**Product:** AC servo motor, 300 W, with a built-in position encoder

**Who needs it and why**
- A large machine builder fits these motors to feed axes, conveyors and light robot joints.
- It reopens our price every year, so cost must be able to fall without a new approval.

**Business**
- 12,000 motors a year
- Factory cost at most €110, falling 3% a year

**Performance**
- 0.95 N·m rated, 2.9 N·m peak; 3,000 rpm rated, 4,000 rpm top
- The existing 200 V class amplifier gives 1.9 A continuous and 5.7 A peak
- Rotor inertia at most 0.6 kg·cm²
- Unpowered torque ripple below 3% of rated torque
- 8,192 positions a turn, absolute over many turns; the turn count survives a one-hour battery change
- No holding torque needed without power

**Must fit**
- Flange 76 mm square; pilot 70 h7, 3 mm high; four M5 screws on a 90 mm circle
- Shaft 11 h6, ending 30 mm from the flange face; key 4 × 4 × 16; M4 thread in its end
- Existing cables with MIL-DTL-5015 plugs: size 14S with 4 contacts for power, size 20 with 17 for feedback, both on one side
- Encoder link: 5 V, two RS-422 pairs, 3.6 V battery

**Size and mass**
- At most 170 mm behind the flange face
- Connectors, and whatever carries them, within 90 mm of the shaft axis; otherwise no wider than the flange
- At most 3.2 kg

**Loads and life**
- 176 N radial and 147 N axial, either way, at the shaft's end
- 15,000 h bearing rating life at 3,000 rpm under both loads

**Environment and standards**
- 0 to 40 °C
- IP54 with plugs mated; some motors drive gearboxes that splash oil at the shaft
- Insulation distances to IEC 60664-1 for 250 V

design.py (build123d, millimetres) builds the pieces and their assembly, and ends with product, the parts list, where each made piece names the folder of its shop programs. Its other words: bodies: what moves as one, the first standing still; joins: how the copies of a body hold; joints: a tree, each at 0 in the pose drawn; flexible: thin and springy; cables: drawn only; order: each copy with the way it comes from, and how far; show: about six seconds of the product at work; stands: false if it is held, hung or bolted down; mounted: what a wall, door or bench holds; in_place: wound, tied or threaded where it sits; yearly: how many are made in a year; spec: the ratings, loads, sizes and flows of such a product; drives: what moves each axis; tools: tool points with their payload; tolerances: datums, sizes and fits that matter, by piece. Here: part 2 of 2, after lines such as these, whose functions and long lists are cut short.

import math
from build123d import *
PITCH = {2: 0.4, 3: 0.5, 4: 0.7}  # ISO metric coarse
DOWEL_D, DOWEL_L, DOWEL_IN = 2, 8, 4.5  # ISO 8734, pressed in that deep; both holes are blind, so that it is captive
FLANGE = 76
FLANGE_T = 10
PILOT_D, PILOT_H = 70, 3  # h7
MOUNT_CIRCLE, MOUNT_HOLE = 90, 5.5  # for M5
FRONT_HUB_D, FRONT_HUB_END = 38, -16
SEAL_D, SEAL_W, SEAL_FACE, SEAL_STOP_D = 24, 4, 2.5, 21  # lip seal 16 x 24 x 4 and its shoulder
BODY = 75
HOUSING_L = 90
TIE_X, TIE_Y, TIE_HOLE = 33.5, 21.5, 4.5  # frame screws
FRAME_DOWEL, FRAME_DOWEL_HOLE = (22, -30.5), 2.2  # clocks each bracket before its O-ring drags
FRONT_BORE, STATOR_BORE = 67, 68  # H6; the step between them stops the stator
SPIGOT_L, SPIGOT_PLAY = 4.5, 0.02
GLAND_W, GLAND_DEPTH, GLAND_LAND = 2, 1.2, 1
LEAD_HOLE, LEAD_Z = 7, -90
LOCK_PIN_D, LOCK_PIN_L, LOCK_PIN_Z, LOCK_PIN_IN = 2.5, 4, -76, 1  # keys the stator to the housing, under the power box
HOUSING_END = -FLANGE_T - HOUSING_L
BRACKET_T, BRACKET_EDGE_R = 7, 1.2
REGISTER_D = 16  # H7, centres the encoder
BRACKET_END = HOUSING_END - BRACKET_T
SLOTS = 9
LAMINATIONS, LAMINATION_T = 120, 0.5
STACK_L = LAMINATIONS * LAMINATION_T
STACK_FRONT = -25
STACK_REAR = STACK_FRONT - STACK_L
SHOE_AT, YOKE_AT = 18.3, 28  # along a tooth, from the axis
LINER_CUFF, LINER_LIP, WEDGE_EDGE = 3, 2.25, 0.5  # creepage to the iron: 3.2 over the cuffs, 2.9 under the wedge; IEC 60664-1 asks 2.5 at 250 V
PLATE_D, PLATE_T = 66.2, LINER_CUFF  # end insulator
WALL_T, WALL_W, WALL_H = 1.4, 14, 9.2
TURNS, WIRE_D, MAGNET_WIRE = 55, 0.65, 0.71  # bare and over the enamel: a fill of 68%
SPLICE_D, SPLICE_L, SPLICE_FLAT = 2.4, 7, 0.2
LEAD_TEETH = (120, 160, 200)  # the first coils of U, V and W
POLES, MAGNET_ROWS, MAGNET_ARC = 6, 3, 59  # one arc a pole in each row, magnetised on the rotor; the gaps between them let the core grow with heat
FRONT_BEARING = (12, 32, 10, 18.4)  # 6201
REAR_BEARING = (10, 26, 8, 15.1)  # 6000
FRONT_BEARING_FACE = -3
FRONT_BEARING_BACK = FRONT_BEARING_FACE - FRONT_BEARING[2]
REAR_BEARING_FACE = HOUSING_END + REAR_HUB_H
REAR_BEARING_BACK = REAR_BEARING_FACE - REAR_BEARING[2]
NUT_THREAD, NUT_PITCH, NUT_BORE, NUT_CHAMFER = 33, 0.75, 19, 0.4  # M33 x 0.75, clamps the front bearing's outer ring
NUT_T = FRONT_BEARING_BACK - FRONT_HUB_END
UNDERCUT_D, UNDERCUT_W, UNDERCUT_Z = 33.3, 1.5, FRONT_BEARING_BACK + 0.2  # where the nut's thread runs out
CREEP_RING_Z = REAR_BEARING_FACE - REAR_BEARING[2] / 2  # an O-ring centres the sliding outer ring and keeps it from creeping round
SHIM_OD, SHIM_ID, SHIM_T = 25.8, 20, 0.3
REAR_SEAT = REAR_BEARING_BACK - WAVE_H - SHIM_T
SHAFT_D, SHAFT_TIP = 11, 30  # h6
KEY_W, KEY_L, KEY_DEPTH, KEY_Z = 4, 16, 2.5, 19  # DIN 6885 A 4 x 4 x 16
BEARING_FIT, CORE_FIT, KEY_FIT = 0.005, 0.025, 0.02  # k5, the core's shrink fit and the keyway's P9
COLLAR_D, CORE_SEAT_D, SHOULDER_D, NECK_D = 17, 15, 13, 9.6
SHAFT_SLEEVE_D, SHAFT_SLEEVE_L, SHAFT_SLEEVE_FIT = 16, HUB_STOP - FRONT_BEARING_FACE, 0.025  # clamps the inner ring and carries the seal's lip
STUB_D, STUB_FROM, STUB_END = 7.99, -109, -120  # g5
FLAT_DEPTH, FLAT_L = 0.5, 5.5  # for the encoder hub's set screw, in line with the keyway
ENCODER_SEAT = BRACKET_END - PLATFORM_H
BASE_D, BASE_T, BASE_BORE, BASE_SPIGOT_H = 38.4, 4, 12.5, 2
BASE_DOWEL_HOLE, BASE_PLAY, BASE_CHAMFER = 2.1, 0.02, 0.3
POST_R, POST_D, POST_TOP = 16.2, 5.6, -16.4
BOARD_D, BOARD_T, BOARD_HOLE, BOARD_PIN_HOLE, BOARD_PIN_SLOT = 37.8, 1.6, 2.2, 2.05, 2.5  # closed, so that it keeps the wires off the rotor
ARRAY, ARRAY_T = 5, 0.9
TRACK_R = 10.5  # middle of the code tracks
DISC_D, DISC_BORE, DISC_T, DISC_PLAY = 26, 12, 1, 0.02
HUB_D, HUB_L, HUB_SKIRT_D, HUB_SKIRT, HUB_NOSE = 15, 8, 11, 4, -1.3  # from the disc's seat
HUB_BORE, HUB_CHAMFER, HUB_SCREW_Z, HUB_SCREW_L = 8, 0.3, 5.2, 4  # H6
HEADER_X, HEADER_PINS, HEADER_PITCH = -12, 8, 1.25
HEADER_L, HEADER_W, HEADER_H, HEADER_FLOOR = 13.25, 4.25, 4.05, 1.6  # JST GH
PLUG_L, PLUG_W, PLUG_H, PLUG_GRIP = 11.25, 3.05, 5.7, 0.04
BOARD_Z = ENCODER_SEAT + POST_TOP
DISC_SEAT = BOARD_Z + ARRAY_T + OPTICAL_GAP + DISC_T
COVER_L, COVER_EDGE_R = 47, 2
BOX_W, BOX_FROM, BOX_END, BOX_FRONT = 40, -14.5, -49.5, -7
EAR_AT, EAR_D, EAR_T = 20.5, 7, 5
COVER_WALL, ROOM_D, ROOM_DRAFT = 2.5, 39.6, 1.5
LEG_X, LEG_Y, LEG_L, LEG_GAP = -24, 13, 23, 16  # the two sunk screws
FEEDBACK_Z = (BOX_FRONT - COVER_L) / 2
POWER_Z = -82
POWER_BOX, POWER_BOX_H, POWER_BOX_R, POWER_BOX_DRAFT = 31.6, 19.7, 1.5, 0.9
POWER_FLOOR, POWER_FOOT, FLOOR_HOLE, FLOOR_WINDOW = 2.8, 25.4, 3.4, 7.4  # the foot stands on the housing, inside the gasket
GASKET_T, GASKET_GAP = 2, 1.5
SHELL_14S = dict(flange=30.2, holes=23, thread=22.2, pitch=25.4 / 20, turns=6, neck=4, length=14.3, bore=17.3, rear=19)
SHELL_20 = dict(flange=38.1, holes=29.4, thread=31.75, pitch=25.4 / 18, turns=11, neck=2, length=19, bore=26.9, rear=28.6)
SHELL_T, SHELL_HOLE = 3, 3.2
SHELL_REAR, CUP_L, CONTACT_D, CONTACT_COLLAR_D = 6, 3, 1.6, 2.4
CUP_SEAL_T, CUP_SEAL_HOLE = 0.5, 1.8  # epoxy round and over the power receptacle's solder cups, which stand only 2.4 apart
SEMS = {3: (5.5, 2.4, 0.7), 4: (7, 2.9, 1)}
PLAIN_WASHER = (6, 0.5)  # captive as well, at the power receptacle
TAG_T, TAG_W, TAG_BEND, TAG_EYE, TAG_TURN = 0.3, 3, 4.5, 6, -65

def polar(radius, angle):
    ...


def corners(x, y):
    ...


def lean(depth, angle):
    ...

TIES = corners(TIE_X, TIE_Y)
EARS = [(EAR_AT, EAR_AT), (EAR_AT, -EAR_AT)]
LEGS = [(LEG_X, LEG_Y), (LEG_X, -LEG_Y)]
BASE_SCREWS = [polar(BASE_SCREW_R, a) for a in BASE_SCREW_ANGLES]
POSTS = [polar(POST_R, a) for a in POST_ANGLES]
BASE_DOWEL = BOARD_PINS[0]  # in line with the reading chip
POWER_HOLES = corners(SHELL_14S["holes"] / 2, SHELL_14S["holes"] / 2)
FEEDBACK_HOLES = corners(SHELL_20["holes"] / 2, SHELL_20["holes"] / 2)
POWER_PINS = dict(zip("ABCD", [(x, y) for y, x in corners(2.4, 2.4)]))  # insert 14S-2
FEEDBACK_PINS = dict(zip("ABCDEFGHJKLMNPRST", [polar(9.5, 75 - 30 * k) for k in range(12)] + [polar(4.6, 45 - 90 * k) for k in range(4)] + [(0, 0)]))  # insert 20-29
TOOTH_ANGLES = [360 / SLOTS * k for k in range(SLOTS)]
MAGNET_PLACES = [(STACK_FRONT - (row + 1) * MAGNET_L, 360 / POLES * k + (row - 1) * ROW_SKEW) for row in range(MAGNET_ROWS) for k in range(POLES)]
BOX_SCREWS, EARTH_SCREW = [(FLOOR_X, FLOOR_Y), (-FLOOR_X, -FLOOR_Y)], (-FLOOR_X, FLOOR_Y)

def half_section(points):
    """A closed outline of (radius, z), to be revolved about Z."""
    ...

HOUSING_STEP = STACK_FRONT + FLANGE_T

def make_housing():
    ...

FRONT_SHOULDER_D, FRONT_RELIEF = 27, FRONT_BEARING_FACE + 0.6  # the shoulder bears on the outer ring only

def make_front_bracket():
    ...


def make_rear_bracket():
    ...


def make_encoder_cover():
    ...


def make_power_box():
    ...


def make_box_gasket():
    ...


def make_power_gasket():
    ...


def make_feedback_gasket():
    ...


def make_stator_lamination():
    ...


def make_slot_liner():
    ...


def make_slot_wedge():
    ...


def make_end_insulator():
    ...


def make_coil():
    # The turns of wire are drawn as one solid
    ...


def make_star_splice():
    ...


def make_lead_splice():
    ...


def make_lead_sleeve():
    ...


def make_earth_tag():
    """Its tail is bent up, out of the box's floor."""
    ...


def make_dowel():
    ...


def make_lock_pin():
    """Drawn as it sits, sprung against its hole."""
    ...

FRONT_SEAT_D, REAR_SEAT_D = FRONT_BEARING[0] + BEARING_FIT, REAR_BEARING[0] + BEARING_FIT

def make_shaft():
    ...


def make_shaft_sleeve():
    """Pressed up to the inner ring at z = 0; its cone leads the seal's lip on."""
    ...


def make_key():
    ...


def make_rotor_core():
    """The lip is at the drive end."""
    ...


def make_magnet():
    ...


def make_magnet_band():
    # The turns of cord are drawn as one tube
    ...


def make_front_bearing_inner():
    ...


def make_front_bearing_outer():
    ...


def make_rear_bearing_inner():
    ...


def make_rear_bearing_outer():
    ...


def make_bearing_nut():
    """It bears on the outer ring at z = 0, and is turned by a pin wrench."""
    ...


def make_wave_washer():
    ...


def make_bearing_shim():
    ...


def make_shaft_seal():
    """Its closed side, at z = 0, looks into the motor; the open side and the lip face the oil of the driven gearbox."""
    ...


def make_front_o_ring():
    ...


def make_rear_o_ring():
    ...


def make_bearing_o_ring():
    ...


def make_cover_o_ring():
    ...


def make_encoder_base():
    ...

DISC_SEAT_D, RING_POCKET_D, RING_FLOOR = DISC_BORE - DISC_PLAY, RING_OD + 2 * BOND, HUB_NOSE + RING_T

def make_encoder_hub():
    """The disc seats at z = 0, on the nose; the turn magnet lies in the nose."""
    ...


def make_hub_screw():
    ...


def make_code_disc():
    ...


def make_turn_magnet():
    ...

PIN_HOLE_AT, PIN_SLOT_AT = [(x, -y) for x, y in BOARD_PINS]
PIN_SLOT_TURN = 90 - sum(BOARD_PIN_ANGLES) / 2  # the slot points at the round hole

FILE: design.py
def make_encoder_board():
    """It lies face down in the motor: its underside looks at the disc, and its -Y is the motor's +Y."""
    with BuildPart() as board:
        with BuildSketch():
            Circle(BOARD_D / 2)
            with Locations(*POSTS):
                Circle(BOARD_HOLE / 2, mode=Mode.SUBTRACT)
            with Locations(PIN_HOLE_AT):
                Circle(BOARD_PIN_HOLE / 2, mode=Mode.SUBTRACT)
            with Locations(PIN_SLOT_AT):
                SlotOverall(BOARD_PIN_SLOT, BOARD_PIN_HOLE, rotation=PIN_SLOT_TURN, mode=Mode.SUBTRACT)
        extrude(amount=BOARD_T)
    return board.part


def make_photodiode_array():
    with BuildPart() as array:
        Box(ARRAY, ARRAY, ARRAY_T, align=(Align.CENTER, Align.CENTER, Align.MAX))
        with Locations((0, 0, -ARRAY_T)):
            Box(2.4, 4, 0.2, mode=Mode.SUBTRACT)
    return array.part


def plug_outline(grip=0):
    with BuildSketch() as outline:
        Rectangle(PLUG_W + grip, PLUG_L + grip)
        with Locations((-PLUG_W / 2, 0)):  # key
            Rectangle(1.2, 4)
    return outline.sketch


def make_encoder_header():
    with BuildPart() as header:
        Box(HEADER_W + 0.6, HEADER_L, HEADER_H, align=(Align.CENTER, Align.CENTER, Align.MIN))
        with BuildSketch(Plane.XY.offset(HEADER_FLOOR)):
            add(plug_outline())
        extrude(amount=HEADER_H, mode=Mode.SUBTRACT)
    return header.part


def make_encoder_plug():
    with BuildPart() as plug:
        extrude(plug_outline(PLUG_GRIP), amount=PLUG_H)
        chamfer(plug.edges().group_by(Axis.Z)[0], 0.2)
        with Locations((0, 0, PLUG_H)):
            with GridLocations(0, HEADER_PITCH, 1, HEADER_PINS):
                Box(1.4, 1, 1, mode=Mode.SUBTRACT)
    return plug.part


# ---------------------------------------------------------------- receptacles and screws

def insert_rib(bore):
    """It holds the insert in its shell, and keeps it from turning."""
    with BuildPart() as rib:
        with BuildSketch(Plane.XY.offset(SHELL_T / 4)):
            Circle(bore / 2 + 0.6)
            Circle(bore / 2 - 1, mode=Mode.SUBTRACT)
            Rectangle(2, bore, align=(Align.CENTER, Align.MIN), mode=Mode.SUBTRACT)
        extrude(amount=SHELL_T / 2)
    return rib.part


def receptacle_shell(flange, holes, thread, pitch, turns, neck, length, bore, rear):
    crest, root, start = thread / 2, thread / 2 - 0.6 * pitch, SHELL_T + neck
    ridges = [p for k in range(turns) for p in ((root, start + k * pitch), (crest, start + (k + 0.42) * pitch), (crest, start + (k + 0.58) * pitch))]
    tip = SHELL_T + length
    with BuildPart() as shell:
        with BuildSketch():
            RectangleRounded(flange, flange, 3)
            Circle(bore / 2, mode=Mode.SUBTRACT)
            with Locations(*corners(holes / 2, holes / 2)):
                Circle(SHELL_HOLE / 2, mode=Mode.SUBTRACT)
        extrude(amount=SHELL_T)
        revolve(half_section([(bore / 2, -SHELL_REAR), (rear / 2, -SHELL_REAR), (rear / 2, SHELL_T / 2), (root, SHELL_T / 2), *ridges, (root, start + turns * pitch),
                              (root, tip - 0.4), (root - 0.4, tip), (bore / 2 + 0.3, tip), (bore / 2, tip - 0.3)]), Axis.Z)
        add(insert_rib(bore), mode=Mode.SUBTRACT)
        with Locations((0, bore / 2, SHELL_T)):  # polarising key
            Box(1.4, 2, length - 1, align=(Align.CENTER, Align.CENTER, Align.MIN))
    return shell.part


def receptacle_insert(bore, pins):
    with BuildPart() as insert:
        with BuildSketch(Plane.XY.offset(-SHELL_REAR)):
            Circle(bore / 2)
            with Locations(*pins):
                Circle(CONTACT_D / 2, mode=Mode.SUBTRACT)
        extrude(amount=SHELL_REAR + SHELL_T)
        add(insert_rib(bore))
        with Locations(*pins):
            Cylinder(CONTACT_COLLAR_D / 2, 2, mode=Mode.SUBTRACT)
    return insert.part


def contact(tip):
    """A size 16 pin with its solder cup."""
    r, collar, cup = CONTACT_D / 2, CONTACT_COLLAR_D / 2, -SHELL_REAR - CUP_L
    with BuildPart() as pin:
        revolve(half_section([(0, cup + 1), (0.8, cup + 1), (0.8, cup), (1.2, cup), (1.2, -SHELL_REAR), (r, -SHELL_REAR),
                              (r, -1), (collar, -1), (collar, 1), (r, 1), (r, tip - 0.6), (0.3, tip), (0, tip)]), Axis.Z)
    return pin.part


def make_power_receptacle():
    return receptacle_shell(**SHELL_14S)


def make_power_insert():
    return receptacle_insert(SHELL_14S["bore"], POWER_PINS.values())


def make_power_pin():
    return contact(SHELL_14S["length"] - 2)


def make_cup_seal():
    """It fills the room between the solder cups, from the insert's face to over their ends."""
    # The epoxy closes round the leads, but is drawn with play there
    size = 2 * POWER_PINS["A"][0] + CONTACT_COLLAR_D + 2 * CUP_SEAL_T
    with BuildPart() as seal:
        for start, deep, hole in ((SHELL_REAR, CUP_L, CONTACT_COLLAR_D), (SHELL_REAR + CUP_L, CUP_SEAL_T, CUP_SEAL_HOLE)):
            with BuildSketch(Plane.XY.offset(-start)):
                RectangleRounded(size, size, CONTACT_COLLAR_D / 2 + CUP_SEAL_T)
                with Locations(*POWER_PINS.values()):
                    Circle(hole / 2, mode=Mode.SUBTRACT)
            extrude(amount=-deep)
    return seal.part


def make_feedback_receptacle():
    return receptacle_shell(**SHELL_20)


def make_feedback_insert():
    return receptacle_insert(SHELL_20["bore"], FEEDBACK_PINS.values())


def make_feedback_pin():
    return contact(SHELL_20["length"] - 2)


def pan_screw(size, length, head, height, spring, plain_d=0, plain=0):
    """The face that bears on the work is at z = 0: the lowest washer's, if it has one."""
    # Screw and washers are drawn as one solid
    washer = spring + plain
    r, top, tip = size / 2, washer + height, washer - length
    collar = [(head / 2 - 0.1, plain), (head / 2 - 0.1, washer - 0.15), (head / 2 - 0.3, washer), (head / 2, washer)] if spring else [(head / 2, 0)]
    if plain:
        collar = [(plain_d / 2, 0), (plain_d / 2, plain), *collar]
    with BuildPart() as screw:
        with BuildSketch(Plane.XZ):
            with BuildLine():
                Polyline((head / 4, top), (0, top), (0, tip), (0.76 * r, tip), (r, tip + 0.24 * r), (r, 0), *collar, (head / 2, top - 0.55 * height))
                RadiusArc((head / 2, top - 0.55 * height), (head / 4, top), -0.3 * head)
            make_face()
        revolve(axis=Axis.Z)
        for wing in (Plane.XZ, Plane.YZ):  # cross recess
            with BuildSketch(wing):
                with Locations((0, top)):
                    Trapezoid(0.56 * head, 0.6 * height, 58, rotation=180, align=(Align.CENTER, Align.MIN))
            extrude(amount=0.1 * size, both=True, mode=Mode.SUBTRACT)
    return screw.part


SEMS_SCREWS = {"Frame screw": (4, 105), "Long screw": (3, 30), "Short screw": (3, 12), "Power screw": (3, 12, *PLAIN_WASHER), "Box screw": (3, 10), "Earth screw": (3, 6)}  # lengths
BOARD_SCREW_L = 6


def sems_screw(name):
    size, length, *plain = SEMS_SCREWS[name]
    return pan_screw(size, length, *SEMS[size], *plain)


def make_frame_screw():
    return sems_screw("Frame screw")


def make_long_screw():
    return sems_screw("Long screw")


def make_short_screw():
    return sems_screw("Short screw")


def make_power_screw():
    return sems_screw("Power screw")


def make_box_screw():
    return sems_screw("Box screw")


def make_earth_screw():
    return sems_screw("Earth screw")


def make_board_screw():
    return pan_screw(2, BOARD_SCREW_L, 4, 1.6, 0)


# ---------------------------------------------------------------- places

MOTOR = Plane(origin=(0, 0, FLANGE / 2), x_dir=(0, 1, 0), z_dir=(1, 0, 0)).location  # it lies on its side
BACK = Rot(180, 0, 0)  # turns a piece to face the rear
POWER_BOX_X = -BODY / 2 - GASKET_GAP
FLOOR_TOP = GASKET_GAP + POWER_FLOOR
POWER_SHELL_X = POWER_BOX_X - POWER_BOX_H - GASKET_GAP
FEEDBACK_SHELL_X = BOX_END - GASKET_GAP
FEEDBACK_AT = BRACKET_END + FEEDBACK_Z
SQUEEZE = (GASKET_T - GASKET_GAP) / 2
SPLICE_X, SPLICE_Z = YOKE_AT + 0.1 + WALL_T + SPLICE_D / 2 - SPLICE_FLAT, STACK_REAR - PLATE_T - SPLICE_D / 2


def at(z, x=0, y=0, turn=0):
    return MOTOR * Pos(x, y, z) * Rot(0, 0, turn)


def side(x, z, y=0):
    """On the receptacles' side, with the piece's Z pointing outward, its X along the shaft and its Y up."""
    return MOTOR * Pos(x, y, z) * Rot(0, -90, 0)


if __name__ == "__main__":
    lamination, liner, wedge, coil, insulator, magnet = make_stator_lamination(), make_slot_liner(), make_slot_wedge(), make_coil(), make_end_insulator(), make_magnet()
    box_screw, power_screw, power_pin, feedback_pin = make_box_screw(), make_power_screw(), make_power_pin(), make_feedback_pin()
    dowel, lead_splice, splice_place = make_dowel(), make_lead_splice(), Pos(SPLICE_X, 0) * Rot(90, 0, 0)
    frame_screw, long_screw, short_screw, board_screw = make_frame_screw(), make_long_screw(), make_short_screw(), make_board_screw()
    floor, power, feedback, board = side(-BODY / 2 - FLOOR_TOP, POWER_Z), side(POWER_SHELL_X, POWER_Z), side(FEEDBACK_SHELL_X, FEEDBACK_AT), at(BOARD_Z) * BACK
    earth = side(-BODY / 2, POWER_Z) * Pos(*EARTH_SCREW)
    assembly = Compound(children=[
        at(0) * make_front_bracket(),  # Front bracket-1
        at(-FLANGE_T) * make_housing(),  # Housing-1
        at(HOUSING_END) * make_rear_bracket(),  # Rear bracket-1
        at(BRACKET_END) * make_encoder_cover(),  # Encoder cover-1
        side(POWER_BOX_X, POWER_Z) * make_power_box(),  # Power box-1
        *[at(STACK_FRONT - (k + 1) * LAMINATION_T) * lamination for k in range(LAMINATIONS)],  # Stator lamination
        *[at(STACK_REAR - LINER_CUFF, turn=a + 180 / SLOTS) * liner for a in TOOTH_ANGLES],  # Slot liner
        *[at(STACK_REAR - LINER_CUFF, turn=a + 180 / SLOTS) * wedge for a in TOOTH_ANGLES],  # Slot wedge
        *[place * insulator for place in (at(STACK_FRONT), at(STACK_REAR) * BACK)],  # End insulator
        *[at(STACK_FRONT - STACK_L / 2, turn=a) * coil for a in TOOTH_ANGLES],  # Stator coil
        at(SPLICE_Z) * splice_place * make_star_splice(),  # Star splice-1
        *[at(SPLICE_Z, turn=a) * splice_place * lead_splice for a in LEAD_TEETH],  # Lead splice
        side(-STATOR_BORE / 2 + 0.3, LEAD_Z) * make_lead_sleeve(),  # Lead sleeve-1
        side(LOCK_PIN_IN - STATOR_BORE / 2, LOCK_PIN_Z) * make_lock_pin(),  # Lock pin-1
        earth * Rot(0, 0, TAG_TURN) * make_earth_tag(),  # Earth tag-1
        earth * Pos(0, 0, TAG_T) * make_earth_screw(),  # Earth screw-1
        *[floor * Pos(x, y) * box_screw for x, y in BOX_SCREWS],  # Box screw
        at(DOWEL_IN - FLANGE_T, *FRAME_DOWEL) * BACK * dowel,  # Dowel-1
        at(HOUSING_END - DOWEL_IN, *FRAME_DOWEL) * dowel,  # Dowel-2
        at(ENCODER_SEAT + DOWEL_IN, *BASE_DOWEL) * BACK * dowel,  # Dowel-3
        at(0) * make_shaft(),  # Shaft-1
        at(FRONT_BEARING_FACE) * make_shaft_sleeve(),  # Shaft sleeve-1
        at(KEY_Z, y=KEY_DEPTH - SHAFT_D / 2) * Rot(90, 0, 90) * make_key(),  # Key-1
        at(STACK_FRONT) * BACK * make_rotor_core(),  # Rotor core-1
        *[at(z, turn=a) * magnet for z, a in MAGNET_PLACES],  # Rotor magnet
        at(STACK_REAR) * make_magnet_band(),  # Magnet band-1
        at(FRONT_BEARING_BACK) * make_front_bearing_inner(),  # Front bearing inner-1
        at(FRONT_BEARING_BACK) * make_front_bearing_outer(),  # Front bearing outer-1
        at(REAR_BEARING_BACK) * make_rear_bearing_inner(),  # Rear bearing inner-1
        at(REAR_BEARING_BACK) * make_rear_bearing_outer(),  # Rear bearing outer-1
        at(FRONT_BEARING_BACK) * make_bearing_nut(),  # Bearing nut, thread lock-1
        at(CREEP_RING_Z) * make_bearing_o_ring(),  # Bearing O-ring-1
        at(REAR_SEAT + SHIM_T) * make_wave_washer(),  # Wave washer-1
        at(REAR_SEAT) * make_bearing_shim(),  # Bearing shim-1
        at(SEAL_FACE - SEAL_W) * make_shaft_seal(),  # Shaft seal-1
        at(-FLANGE_T - GLAND_LAND - GLAND_W / 2) * make_front_o_ring(),  # Front O-ring-1
        at(HOUSING_END + GLAND_LAND + GLAND_W / 2) * make_rear_o_ring(),  # Rear O-ring-1
        at(BRACKET_END - GLAND_DEPTH / 2) * make_cover_o_ring(),  # Cover O-ring-1
        at(ENCODER_SEAT) * make_encoder_base(),  # Encoder base-1
        at(DISC_SEAT) * make_encoder_hub(),  # Encoder hub-1
        at(DISC_SEAT - DISC_T) * make_code_disc(),  # Code disc-1
        at(DISC_SEAT + HUB_NOSE) * make_turn_magnet(),  # Turn magnet-1
        at(DISC_SEAT + HUB_SCREW_Z, y=FLAT_DEPTH - STUB_D / 2 - HUB_SCREW_L) * Rot(90, 0, 0) * make_hub_screw(),  # Hub set screw, thread lock-1
        board * make_encoder_board(),  # Encoder board-1
        board * Pos(0, -TRACK_R) * make_photodiode_array(),  # Photodiode array-1
        board * Pos(HEADER_X, 0, BOARD_T) * make_encoder_header(),  # Encoder header-1
        board * Pos(HEADER_X, 0, BOARD_T + HEADER_FLOOR) * make_encoder_plug(),  # Encoder plug-1
        *[board * Pos(x, y, BOARD_T) * board_screw for x, y in POSTS],  # Board screw, thread lock
        side(SQUEEZE - BODY / 2, POWER_Z) * make_box_gasket(),  # Box gasket-1
        side(SQUEEZE + POWER_BOX_X - POWER_BOX_H, POWER_Z) * make_power_gasket(),  # Power gasket-1
        power * make_power_receptacle(),  # Power receptacle-1
        power * make_power_insert(),  # Power insert-1
        *[power * Pos(x, y) * power_pin for x, y in POWER_PINS.values()],  # Power pin
        power * make_cup_seal(),  # Cup seal-1
        side(BOX_END + SQUEEZE, FEEDBACK_AT) * make_feedback_gasket(),  # Feedback gasket-1
        feedback * make_feedback_receptacle(),  # Feedback receptacle-1
        feedback * make_feedback_insert(),  # Feedback insert-1
        *[feedback * Pos(x, y) * feedback_pin for x, y in FEEDBACK_PINS.values()],  # Feedback pin
        *[at(BRACKET_END, x, y) * BACK * frame_screw for x, y in TIES],  # Frame screw
        *[at(BRACKET_END - LEG_L, x, y) * BACK * long_screw for x, y in LEGS],  # Long screw
        *[at(ENCODER_SEAT - BASE_T, x, y) * BACK * short_screw for x, y in BASE_SCREWS],  # Short screw
        *[at(BRACKET_END - EAR_T, x, y) * BACK * short_screw for x, y in EARS],  # Short screw
        *[feedback * Pos(x, y, SHELL_T) * short_screw for x, y in FEEDBACK_HOLES],  # Short screw
        *[power * Pos(x, y, SHELL_T) * power_screw for x, y in POWER_HOLES],  # Power screw
    ])


# ---------------------------------------------------------------- wiring

def world(x, y, z):
    return [z, x, y + FLANGE / 2]


def way(x, y, z):
    length = math.sqrt(x * x + y * y + z * z)
    return [z / length, x / length, y / length]


def wire(d, finish, *points):
    """points: a place and a heading in the motor."""
    return {"d": d, "finish": finish, "through": [["frame", world(*place), way(*heading)] for place, heading in points]}


def round_stator(radius, angle, z, sense, inward=0):
    """A point on a circle about the shaft, heading round it and that many degrees inward."""
    return (*polar(radius, angle), z), (*polar(1, angle + sense * (90 + inward)), 0)


WIRE_R = 31.2  # the wires' way in the insulators' troughs
CROSSOVER_D, LEAD_D, SIGNAL_D = 1.4, 1.3, 0.9


def crossover(start, end, z):
    """From coil to coil of one phase, in a silicone glass sleeve (2.5 kV) from end to end: out through a gap in the front insulator's wall, along its trough, and in again."""
    sense, half = math.copysign(1, end - start), 180 / SLOTS
    first, last = start + sense * half, end - sense * half
    run = [round_stator(WIRE_R, first + sense * a, z, sense) for a in (7, 29, 51, 73)]
    return wire(CROSSOVER_D, "beige rubber", round_stator(27.6, first - sense * 4, z, sense, -55), *run, round_stator(27.6, last + sense * 4, z, sense, 55))


def splice_end(tooth, end, sense, z=SPLICE_Z):
    """The mouth of the splice behind that tooth, at its clockwise (-1) or other end, heading round the stator."""
    (x, y), (dx, dy) = polar(SPLICE_X, tooth), polar(1, tooth + 90)
    reach = end * (SPLICE_L / 2 - 0.3)
    return (x + reach * dx, y + reach * dy, z), (sense * dx, sense * dy, 0)


def coil_end(tooth, sense, coil, z=SPLICE_Z):
    """From the splice behind that tooth, round the end of the rear insulator's wall, to the coil on the same tooth or the next."""
    gap = tooth + sense * 180 / SLOTS
    last = round_stator(28.3, gap - sense * 3, z, sense, 90) if coil == tooth else round_stator(27.6, gap + sense * 4, z, sense, 55)
    return wire(MAGNET_WIRE, "copper", splice_end(tooth, sense, sense, z), round_stator(31, gap - sense * 7.5, z, sense, 5), last)


def cup(shell_x, z, pin):
    """The mouth of a pin's solder cup, heading away from it."""
    return (shell_x + SHELL_REAR + CUP_L - 0.5, pin[1], z + pin[0]), (1, 0, 0)


def in_box(radius, angle, height, dive, outward):
    """A point of the slack that lies coiled clockwise in the power box, that high above the housing."""
    (z, y), (dz, dy) = polar(radius, angle), polar(1, angle - 90 + outward)
    return (-BODY / 2 - height, y, POWER_Z + z), (lean(1, dive), dy, dz)


def power_lead(finish, pin, slack, *rest):
    """The slack lets the receptacle be soldered clear of its box."""
    return wire(LEAD_D, finish, cup(POWER_SHELL_X, POWER_Z, pin), *[in_box(*point) for point in slack], *rest)


def into_trough(y, z):
    """Through the sleeve, off its middle, and across into the rear insulator's trough."""
    sense = math.copysign(1, y)
    return [((-FLOOR_TOP - BODY / 2, y, LEAD_Z + z), (1, 0, 0)), ((-WIRE_R - 4, y, LEAD_Z + z), (1, 0, 0)), round_stator(WIRE_R, 180 + sense * 7, LEAD_Z + z, sense)]


def signal_wire(finish, place, pin, layer):
    """From the receptacle through the throat to the plug, with a loop behind the closed board that lets the plug go in before the cover goes on."""
    y, top, bend = (place - (HEADER_PINS - 1) / 2) * HEADER_PITCH, BOARD_Z - BOARD_T - HEADER_FLOOR - PLUG_H, 4
    return wire(SIGNAL_D, finish, cup(FEEDBACK_SHELL_X, FEEDBACK_AT, pin), ((-ROOM_D / 2, y, top - 3 * bend + layer), (1, 0, 0)), ((bend, y, top - 3 * bend), (1, 0, 0)),
                ((2 * bend, y, top - 2 * bend), (0, 0, 1)), ((bend, y, top - bend), (-1, 0, 0)), ((HEADER_X + bend, y, top - bend), (-1, 0, 0)), ((HEADER_X, y, top + 0.3), (0, 0, 1)))


# Supplies, all from the amplifier in its cabinet, which also holds breaker, overload protection and stop circuit (contactor and dynamic brake):
#   U, V, W    200 V class, 1.9 A, 5.7 A peak; power pins A, B, C (13 A each), 0.5 mm2 leads to the lead splices, three coils in series a phase, joined in the star splice;
#              1.4 ohm a phase (20 W at 1.9 A when hot), 0.53 N m an ampere at the shaft when hot, 142 V between the lines at 4000 rpm
#   earth      power pin D, 0.5 mm2 to the earth tag, which a screw of its own holds on the bare housing; the thread is 4.7 long, and strips at 4.4 kN, after the screw breaks
#   P5, LG     5 V within 5%, 0.1 A for the encoder board; feedback pins S and R, 0.08 mm2 to the plug
#   BAT        3.6 V, 20 uA, pin F, keeps the turn count while P5 is off; 0.22 F on the board bridge a change of battery for 1.8 hours
#   MR, MRR    RS-422 request to the board, pins C and D; MD, MDR: position and alarms from it, pins A and B; SD: shield, pin N, to the frame under a board screw
# Colour, pin and layer in the throat, where the wires cross, of P5, LG, BAT, MD, MDR, MRR, MR and SD
SIGNALS = [("red", "S", 0), ("black", "R", 3), ("orange", "F", 6), ("blue", "A", 0), ("violet", "B", 6), ("yellow", "D", 3), ("white", "C", 0), ("grey", "N", 3)]
EARTH_EYE = [a + b for a, b in zip(EARTH_SCREW, polar(TAG_BEND, TAG_TURN))]
# Radius, angle, height, dive and outward lean of each lead's slack
RED_SLACK = [(6.5, -15, 7.2, 15, 35), (10, -60, 7.7, -25, 20), (10, -120, 13.2, 5, -10)]
WHITE_SLACK = [(6, 250, 8.5, 5, 30), (10.5, 130, 15.5, -15, 20), (9.5, 35, 15.5, -10, 10), (10, -120, 10.5, 20, 5)]
BLACK_SLACK = [(7, 170, 7.2, 15, 35), (10.5, 125, 8.7, -30, 10), (10, 0, 11.7, -15, -10), (5.5, -100, 10.7, 25, -15)]
EARTH_SLACK = [(6, 50, 6, 15, 35), (11.5, -10, 6.5, -15, 15), (6.5, -140, 12.5, -15, -30)]
U, V, W = LEAD_TEETH
cables = [
    power_lead("red plastic", POWER_PINS["A"], RED_SLACK, *into_trough(-0.8, -1.7), round_stator(WIRE_R, 150, LEAD_Z - 1.7, -1), round_stator(WIRE_R, 133, SPLICE_Z - 0.4, -1), splice_end(U, 1, -1)),
    power_lead("white plastic", POWER_PINS["B"], WHITE_SLACK, *into_trough(-0.8, 1.1), splice_end(V, 1, -1)),
    power_lead("black plastic", POWER_PINS["C"], BLACK_SLACK, *into_trough(0.8, -0.3), splice_end(W, -1, 1)),
    power_lead("green plastic", POWER_PINS["D"], EARTH_SLACK, ((-BODY / 2 - TAG_EYE, EARTH_EYE[1], POWER_Z + EARTH_EYE[0]), (1, 0, 0))),
    coil_end(U, -1, U), coil_end(V, -1, V), coil_end(W, 1, W),
    *[crossover(start, end, STACK_FRONT + PLATE_T + (level + 0.55) * CROSSOVER_D)
      for level, path in enumerate(((U, 240, 360), (V, 280, 400), (W, 80, -40))) for start, end in zip(path, path[1:])],
    coil_end(0, 1, 0, SPLICE_Z + 0.4), coil_end(0, 1, 40, SPLICE_Z - 0.4), coil_end(0, -1, -40),
    *[signal_wire(f"{colour} plastic", place, FEEDBACK_PINS[pin], layer) for place, (colour, pin, layer) in enumerate(SIGNALS)],
]


# ---------------------------------------------------------------- product

def copies(name, last, first=1):
    return [f"{name}-{k}" for k in range(first, last + 1)]


def put(names, heading, travel):
    return {"put": [names] if isinstance(names, str) else names, "from": heading, "travel": travel}


def sems(name, finish):
    size, length, *plain = SEMS_SCREWS[name]
    washer = SEMS[size][2] + sum(plain[1:])
    return {"bought": f"pan head screw M{size}x{length} JIS B 1111, class 8.8, with captive spring washer JIS B 1251" + " and plain washer" * bool(plain), "material": "steel", "finish": finish,
            "threads": [{"male": True, "d": size, "pitch": PITCH[size], "from": [0, 0, min(0, washer - length + 30)], "to": [0, 0, washer - length]}]}


def nut_thread(male, start, end):
    return [{"male": male, "d": NUT_THREAD, "pitch": NUT_PITCH, "from": [0, 0, start], "to": [0, 0, end]}]


GREY = "#484a4d paint"
FRONT, REAR, OUT, DOWN = [1, 0, 0], [-1, 0, 0], [0, -1, 0], [0, 0, -1]
POWER_UNIT = "box receptacle MIL-DTL-5015 14S-2P, 4 pins, 250 V, 13 A"
FEEDBACK_UNIT = "box receptacle MIL-DTL-5015 20-29P, 17 pins, 250 V, 13 A"
STACK, LINERS, WEDGES, COILS = copies("Stator lamination", LAMINATIONS), copies("Slot liner", SLOTS), copies("Slot wedge", SLOTS), copies("Stator coil", SLOTS)
MAGNETS, SPLICES = copies("Rotor magnet", len(MAGNET_PLACES)), ["Star splice-1", *copies("Lead splice", len(LEAD_TEETH))]
HUB_SCREW, BEARING_NUT = "Hub set screw, thread lock-1", "Bearing nut, thread lock-1"
SPLICE = {"bought": "insulated crimp splice 1 mm2, 2.4 x 7, 10 A, 150 C", "material": "copper", "finish": "white plastic", "grams": 0.15}

product = {
    "name": "AC servo motor 300 W with absolute encoder",
    "yearly": 12000,
    "pieces": {
        "Front bracket": {"folder": "front_bracket", "material": "aluminium A380", "finish": GREY, "threads": nut_thread(False, FRONT_HUB_END, UNDERCUT_Z)},
        "Housing": {"folder": "housing", "material": "aluminium 6063-T6", "finish": GREY},
        "Rear bracket": {"folder": "rear_bracket", "material": "aluminium A380", "finish": GREY},
        "Encoder cover": {"folder": "encoder_cover", "material": "aluminium A380", "finish": GREY},
        "Power box": {"folder": "power_box", "material": "aluminium A380", "finish": GREY},
        "Stator lamination": {"folder": "stator_lamination", "material": "electrical steel M400-50A", "finish": "dark steel"},
        "Slot liner": {"folder": "slot_liner", "material": "aramid paper", "finish": "#e8dfc0 plastic"},
        "Slot wedge": {"folder": "slot_wedge", "material": "aramid paper", "finish": "#e8dfc0 plastic"},
        "End insulator": {"folder": "end_insulator", "material": "PBT-GF30 V0", "finish": "black plastic"},
        "Shaft": {"folder": "shaft", "material": "steel C45", "finish": "bright steel"},
        "Shaft sleeve": {"folder": "shaft_sleeve", "material": "steel C45", "finish": "bright steel"},
        "Bearing nut, thread lock": {"folder": "bearing_nut", "material": "free-cutting steel 11SMnPb30", "finish": "blackened steel", "threads": nut_thread(True, 0, -NUT_T)},
        "Rotor core": {"folder": "rotor_core", "material": "steel C45", "finish": "bright steel"},
        "Encoder base": {"folder": "encoder_base", "material": "aluminium A380", "finish": "aluminium"},
        "Encoder hub": {"folder": "encoder_hub", "material": "stainless steel 303", "finish": "stainless steel"},
        "Encoder board": {"folder": "encoder_board", "material": "FR4", "finish": "green plastic"},
        "Box gasket": {"folder": "box_gasket", "material": "rubber NBR", "finish": "#484a4d rubber"},
        "Power gasket": {"folder": "power_gasket", "material": "rubber NBR", "finish": "#484a4d rubber"},
        "Feedback gasket": {"folder": "feedback_gasket", "material": "rubber NBR", "finish": "#484a4d rubber"},
        # Wire and cord are bought, and wound in place into the coils and the band
        "Stator coil": {"bought": f"enamelled copper wire {WIRE_D} mm, class F, {TURNS} turns, 8.8 m, 1.9 A", "material": "copper", "finish": "copper", "grams": 26.8},
        "Star splice": SPLICE,
        "Lead splice": SPLICE,
        "Lead sleeve": {"bought": "silicone glass braid sleeve, 6 mm bore", "material": "silicone", "finish": "beige rubber", "grams": 0.1},
        "Earth tag": {"bought": "solder tag M3, tail bent up 90 deg", "material": "brass, tinned", "finish": "tin", "grams": 0.105},
        "Lock pin": {"bought": "slotted spring pin ISO 8752 2.5 x 4, heavy duty, 4.38 kN", "material": "spring steel", "finish": "blackened spring steel", "grams": 0.1},
        "Dowel": {"bought": "hardened dowel pin 2 m6 x 8, steel, ISO 8734", "material": "hardened steel, 60 HRC", "finish": "ground steel", "grams": 0.2},
        "Key": {"bought": "parallel key DIN6885 A 4 x 4 x 16, steel C45", "material": "steel C45", "finish": "bright steel", "grams": 1.9},
        "Rotor magnet": {"bought": "arc magnet NdFeB N38SH, parallel oriented, R15.7 x R12.75 x 20, 59 deg, nickel plated", "material": "neodymium magnet", "finish": "nickel", "grams": 6.5},
        "Magnet band": {"bought": "aramid cord wetted with epoxy resin", "material": "aramid", "finish": "#c8a83c plastic", "grams": 2.4},
        "Front bearing inner": {"bought": "BEARING 6201"},
        "Front bearing outer": {"bought": "BEARING 6201"},
        "Rear bearing inner": {"bought": "BEARING 6000"},
        "Rear bearing outer": {"bought": "BEARING 6000"},
        "Wave washer": {"bought": "wave spring washer for bearing 6000, 25.6 x 21.4 x 0.35, 2.5 high, 40 N at 1.6", "material": "spring steel", "finish": "bright steel", "grams": 0.425, "flexible": True},
        "Bearing shim": {"bought": "shim ring 20 x 25.8 x 0.3, steel", "material": "spring steel", "finish": "bright steel", "grams": 0.5},
        "Shaft seal": {"bought": "rotary shaft seal 16 x 24 x 4, type A, FKM", "material": "rubber FKM", "finish": "black rubber", "grams": 2.6},
        "Front O-ring": {"bought": "ORING 64x1.5", "material": "rubber NBR"},
        "Rear O-ring": {"bought": "ORING 65x1.5", "material": "rubber NBR"},
        "Bearing O-ring": {"bought": "ORING 26x1.5", "material": "rubber NBR"},
        "Cover O-ring": {"bought": "ORING 40x1.5", "material": "rubber NBR"},
        "Code disc": {"bought": "reflective absolute encoder disc, 256 lines and a code track, chrome on glass, 26 x 12 x 1, bore true to the tracks within 0.01",
                      "material": "glass", "finish": "chrome", "grams": 1},
        "Turn magnet": {"bought": "ring magnet 10 x 5 x 3, magnetised across, neodymium N38SH", "material": "neodymium magnet", "finish": "nickel", "grams": 1.33},
        "Photodiode array": {"bought": "reflective absolute encoder chip with its own LED (as iC-PZ2656), interpolating to 13 bit, with eccentricity correction, 5 V, QFN 5 x 5",
                             "material": "epoxy", "finish": "black plastic", "grams": 0.1},
        "Encoder header": {"bought": "board header JST GH, 8 pins, upright, 50 V, 1 A", "material": "PA6", "finish": "beige plastic", "grams": 0.3},
        "Encoder plug": {"bought": "crimp plug JST GH, 8 pins, 50 V, 1 A", "material": "PBT", "finish": "white plastic", "grams": 0.3},
        "Power receptacle": {"bought": POWER_UNIT, "material": "aluminium", "finish": "#1a1a1b paint", "grams": 12},
        "Power insert": {"bought": POWER_UNIT, "material": "phenolic", "finish": "black plastic", "grams": 3.5},
        "Power pin": {"bought": POWER_UNIT, "material": "brass", "finish": "silver", "grams": 0.4},
        "Cup seal": {"bought": "insulating two-part epoxy resin, thick enough to stay where it is put", "material": "epoxy", "finish": "beige plastic", "grams": 0.2},
        "Feedback receptacle": {"bought": FEEDBACK_UNIT, "material": "aluminium", "finish": "#1a1a1b paint", "grams": 21},
        "Feedback insert": {"bought": FEEDBACK_UNIT, "material": "phenolic", "finish": "black plastic", "grams": 8},
        "Feedback pin": {"bought": FEEDBACK_UNIT, "material": "brass", "finish": "silver", "grams": 0.5},
        "Frame screw": sems("Frame screw", GREY),  # the outer screws are bought zinc-plated and their heads painted after fitting
        "Long screw": sems("Long screw", GREY),
        "Short screw": sems("Short screw", GREY),
        "Power screw": sems("Power screw", GREY),
        "Box screw": sems("Box screw", "zinc steel"),
        "Earth screw": sems("Earth screw", "zinc steel"),
        "Hub set screw, thread lock": {"bought": f"ISO4026 M3x{HUB_SCREW_L}"},
        "Board screw, thread lock": {"bought": f"ISO7045 M2x{BOARD_SCREW_L}"},
    },
    "bodies": {
        "frame": ["Front bracket-1"],
        "rotor": ["Shaft-1", "Key-1", "Rotor core-1", *MAGNETS, "Magnet band-1", "Front bearing inner-1", "Rear bearing inner-1", "Shaft sleeve-1",
                  "Encoder hub-1", "Code disc-1", "Turn magnet-1", HUB_SCREW],
    },

    "joins": [
        *[[a, b, "weld"] for a, b in zip(STACK, STACK[1:])],  # three laser seams in the notches
        *[[lamination, "Housing-1", "press"] for lamination in STACK],  # shrunk into the heated housing
        ["End insulator-1", STACK[0], "glue"], ["End insulator-2", STACK[-1], "glue"],
        *[[liner, coil, "glue"] for liner, coil in zip(LINERS, COILS)],
        *[[wedge, liner, "glue"] for wedge, liner in zip(WEDGES, LINERS)],
        *[[coil, insulator, "tie"] for coil in COILS for insulator in copies("End insulator", 2)],  # wound over them
        *[[splice, "End insulator-2", "glue"] for splice in SPLICES],
        ["Lead sleeve-1", "Housing-1", "glue"], ["Lock pin-1", "Housing-1", "press"],
        ["Cup seal-1", "Power insert-1", "glue"],  # applied after soldering, before the receptacle goes into its box
        *[[dowel, piece, "press"] for dowel, piece in zip(copies("Dowel", 3), ("Front bracket-1", "Rear bracket-1", "Rear bracket-1"))],
        ["Rotor core-1", "Shaft-1", "press"],  # shrunk on at 300 C, before the magnets are bonded
        ["Key-1", "Shaft-1", "press"],  # a light fit; the customer's hub traps it
        *[[magnet, "Rotor core-1", "glue"] for magnet in MAGNETS],  # toughened epoxy for 150 C with spacer beads, cured at 80 C in a jig that spaces the arcs and skews the rows
        *[["Magnet band-1", magnet, "glue"] for magnet in MAGNETS],
        ["Front bearing inner-1", "Shaft-1", "press"], ["Rear bearing inner-1", "Shaft-1", "press"],
        ["Shaft sleeve-1", "Shaft-1", "press"],  # holds 1.6 kN at the least, against a rated thrust of 147 N
        ["Shaft seal-1", "Front bracket-1", "press"],
        ["Code disc-1", "Encoder hub-1", "glue"], ["Turn magnet-1", "Encoder hub-1", "glue"],
        ["Photodiode array-1", "Encoder board-1", "solder"], ["Encoder header-1", "Encoder board-1", "solder"],
        ["Encoder plug-1", "Encoder header-1", "press"],
    ],
    "joints": [{"name": "shaft", "type": "hinge", "on": "frame", "moves": "rotor", "at": world(0, 0, FRONT_BEARING_FACE), "axis": FRONT}],
    # All nine coils drive, through the magnets on the core
    "drives": [{"joint": "shaft", "by": ["Stator coil-1", "Rotor core-1"], "rated": 0.95, "peak": 2.9, "speed": 4000 * 6, "brake": False}],
    "tools": [{"on": "Shaft-1", "at": world(0, 0, SHAFT_TIP), "payload_kg": 18}],
    "cables": cables,
    # The disc runs within 0.03 of true; the final test measures that against a master encoder, and stores the correction with the pole angle
    "order": [
        {"group": "stator", "steps": [
            {"put": STACK[:1]}, *[put(lamination, REAR, 5) for lamination in STACK[1:]],
            put(LINERS, REAR, 70), put("End insulator-1", FRONT, 10), put("End insulator-2", REAR, 10),
            {"put": COILS, "in_place": "wound"}, put(WEDGES, REAR, 75), put(SPLICES, REAR, 10)]},
        {"group": "rotor", "steps": [
            {"put": ["Shaft-1"]}, put("Rotor core-1", REAR, 100),
            *[put(magnet, way(*polar(1, a + MAGNET_ARC / 2), 0), 10) for magnet, (_, a) in zip(MAGNETS, MAGNET_PLACES)],
            {"put": ["Magnet band-1"], "in_place": "wound"}, put(["Rear bearing inner-1", "Rear bearing outer-1"], REAR, 30)]},
        {"group": "front end", "steps": [
            {"put": ["Front bracket-1"]}, put("Dowel-1", REAR, 10), put(["Front bearing inner-1", "Front bearing outer-1"], REAR, 20), put(BEARING_NUT, REAR, 10), put("Front O-ring-1", REAR, 10),
            put("@rotor", REAR, 50), put("Shaft sleeve-1", FRONT, 40), put("Shaft seal-1", FRONT, 40)]},
        {"group": "rear end", "steps": [
            {"put": ["Rear bracket-1"]}, put("Dowel-2", FRONT, 10), put("Dowel-3", REAR, 10),
            put("Bearing shim-1", FRONT, 15), put("Wave washer-1", FRONT, 15), put("Bearing O-ring-1", FRONT, 10), put("Rear O-ring-1", FRONT, 10)]},
        {"group": "encoder disc", "steps": [{"put": ["Encoder hub-1"]}, put("Code disc-1", REAR, 10), put("Turn magnet-1", REAR, 10)]},
        {"group": "encoder board", "steps": [{"put": ["Encoder board-1"]}, put("Photodiode array-1", FRONT, 5), put("Encoder header-1", REAR, 5)]},
        {"group": "cover", "steps": [  # the receptacle comes with its wires and their plug on it, and the plug passes the throat
            {"put": ["Encoder cover-1"]}, put("Feedback gasket-1", OUT, 10),
            put(["Feedback receptacle-1", "Feedback insert-1", *copies("Feedback pin", len(FEEDBACK_PINS))], OUT, 20), put(copies("Short screw", 9, 6), OUT, 35)]},
        {"group": "power receptacle", "steps": [  # its cups are soldered, then sealed from behind
            {"put": ["Power receptacle-1", "Power insert-1", *copies("Power pin", len(POWER_PINS))]}, put("Cup seal-1", [0, 1, 0], 10)]},
        {"put": ["Housing-1"]}, put("@stator", REAR, 90), put("Lock pin-1", OUT, 10), put("Lead sleeve-1", OUT, 10),
        put("@front end", FRONT, 115), put("@rear end", REAR, 30), put(copies("Frame screw", 4), REAR, 110),
        put("Box gasket-1", OUT, 10), put("Power box-1", OUT, 10), put(copies("Box screw", 2), OUT, 30), put("Earth tag-1", OUT, 25), put("Earth screw-1", OUT, 30), put("Power gasket-1", OUT, 10),
        put("@power receptacle", OUT, 20), put(copies("Power screw", 4), OUT, 30),
        put("Encoder base-1", REAR, 15), put(copies("Short screw", 3), REAR, 25), put("@encoder disc", REAR, 20),
        put("@encoder board", REAR, 15), put(copies("Board screw, thread lock", 3), REAR, 12), put(HUB_SCREW, DOWN, 20), put("Encoder plug-1", REAR, 10),
        put("Cover O-ring-1", REAR, 30), put("@cover", REAR, 35), put(copies("Short screw", 5, 4), REAR, 55), put(copies("Long screw", 2), REAR, 60), put("Key-1", DOWN, 6),
    ],
    "show": [{"move": {"shaft": 90}, "seconds": 0.8}, {"move": {"shaft": 180}, "seconds": 0.8}, {"move": {"shaft": 1260}, "seconds": 2.4}, {"move": {"shaft": 0}, "seconds": 2}],
    "tolerances": {  # the lengths keep the wave washer and the hub's place within 0.35
        "Front bracket": {"datums": [[TIE_X + 2.5, TIE_Y - 4, -FLANGE_T], [(FRONT_BORE - SPIGOT_PLAY) / 2, 0, -FLANGE_T - GLAND_LAND / 2]],
                          "features": [{"at": [PILOT_D / 2, 0, PILOT_H / 2], "size": "h7"}, {"at": [FRONT_BEARING[1] / 2, 0, FRONT_BEARING_FACE - 4], "size": "H6"},
                                       {"at": [FRONT_SHOULDER_D / 2 + 1, 0, FRONT_BEARING_FACE], "place": 0.05}]},
        "Rear bracket": {"datums": [[TIE_X + 2.5, TIE_Y - 4, 0], [(STATOR_BORE - SPIGOT_PLAY) / 2, 0, GLAND_LAND / 2]],
                         "features": [{"at": [REAR_BEARING[1] / 2, 0, -1], "size": "H6"}, {"at": [REGISTER_D / 2, 0, -BRACKET_T], "size": "H7"},
                                      {"at": [SHIM_ID / 2, 0, REAR_SEAT - HOUSING_END], "place": 0.05}, {"at": [REGISTER_D / 2 + 3, 0, ENCODER_SEAT - HOUSING_END], "place": 0.05}]},
        "Housing": {"datums": [[-TIE_X - 2, TIE_Y - 6, 0], [STATOR_BORE / 2, 0, -HOUSING_L / 2]],
                    "features": [{"at": [FRONT_BORE / 2, 0, HOUSING_STEP / 2], "size": "H6"}, {"at": [STATOR_BORE / 2, 0, -HOUSING_L / 2], "size": "H6"},
                                 {"at": [-TIE_X - 2, TIE_Y - 6, -HOUSING_L], "place": 0.05}]},
        "Rotor core": {"features": [{"at": [CORE_SEAT_D / 2, 0, STACK_L / 2], "size": "H6"}]},
        "Shaft": {"datums": [[COLLAR_D / 2 - 1, 0, FRONT_BEARING_BACK], [FRONT_SEAT_D / 2, 0, FRONT_BEARING_FACE - 2]],
                  "features": [{"at": [SHAFT_D / 2, 0, KEY_Z], "size": "h6"}, {"at": [FRONT_SEAT_D / 2, 0, FRONT_BEARING_FACE - 2], "size": "js5"},
                               {"at": [REAR_SEAT_D / 2, 0, REAR_BEARING_BACK + 2], "size": "js5"}, {"at": [(CORE_SEAT_D + CORE_FIT) / 2, 0, STACK_REAR + 10], "size": "js5"},
                               {"at": [STUB_D / 2, 0, STUB_FROM - 4], "size": "js5"}, {"at": [SHOULDER_D / 2 - 0.7, 0, REAR_BEARING_FACE], "place": 0.05}]},
        "Shaft sleeve": {"features": [{"at": [(FRONT_SEAT_D - SHAFT_SLEEVE_FIT) / 2, 0, 3], "size": "JS5"}]},
        "Encoder base": {"datums": [[REGISTER_D / 2 + 3, 0, 0], [(REGISTER_D - BASE_PLAY) / 2, 0, BASE_SPIGOT_H / 2]],
                         "features": [{"at": [(REGISTER_D - BASE_PLAY) / 2, 0, BASE_SPIGOT_H / 2], "size": "js6"}, {"at": [POST_R + 1.7, 0, POST_TOP], "place": 0.05}]},
        "Encoder hub": {"features": [{"at": [HUB_BORE / 2, 0, HUB_L], "size": "H6"}, {"at": [DISC_SEAT_D / 2, 0, -DISC_T / 2], "size": "js6"}]},
    },
    "stands": False,
    "mounted": ["Front bracket-1"],
    "spec": {
        "grams": 2900, "size": [SHAFT_TIP - BRACKET_END + COVER_L, None, FLANGE], "volts": 200, "watts": 300, "ip": 54, "rpm": 4000, "celsius": [0, 40],
        "mates": [["Front bracket-1", f"PCD {MOUNT_CIRCLE}"]],
        "loads": [{"on": "Shaft-1", "newtons": 176, "way": DOWN, "at": world(0, 0, SHAFT_TIP)}, {"on": "Shaft-1", "newtons": 147, "way": REAR, "at": world(0, 0, SHAFT_TIP)},
                  {"joint": "shaft", "newton_metres": 2.9}],
    },
}
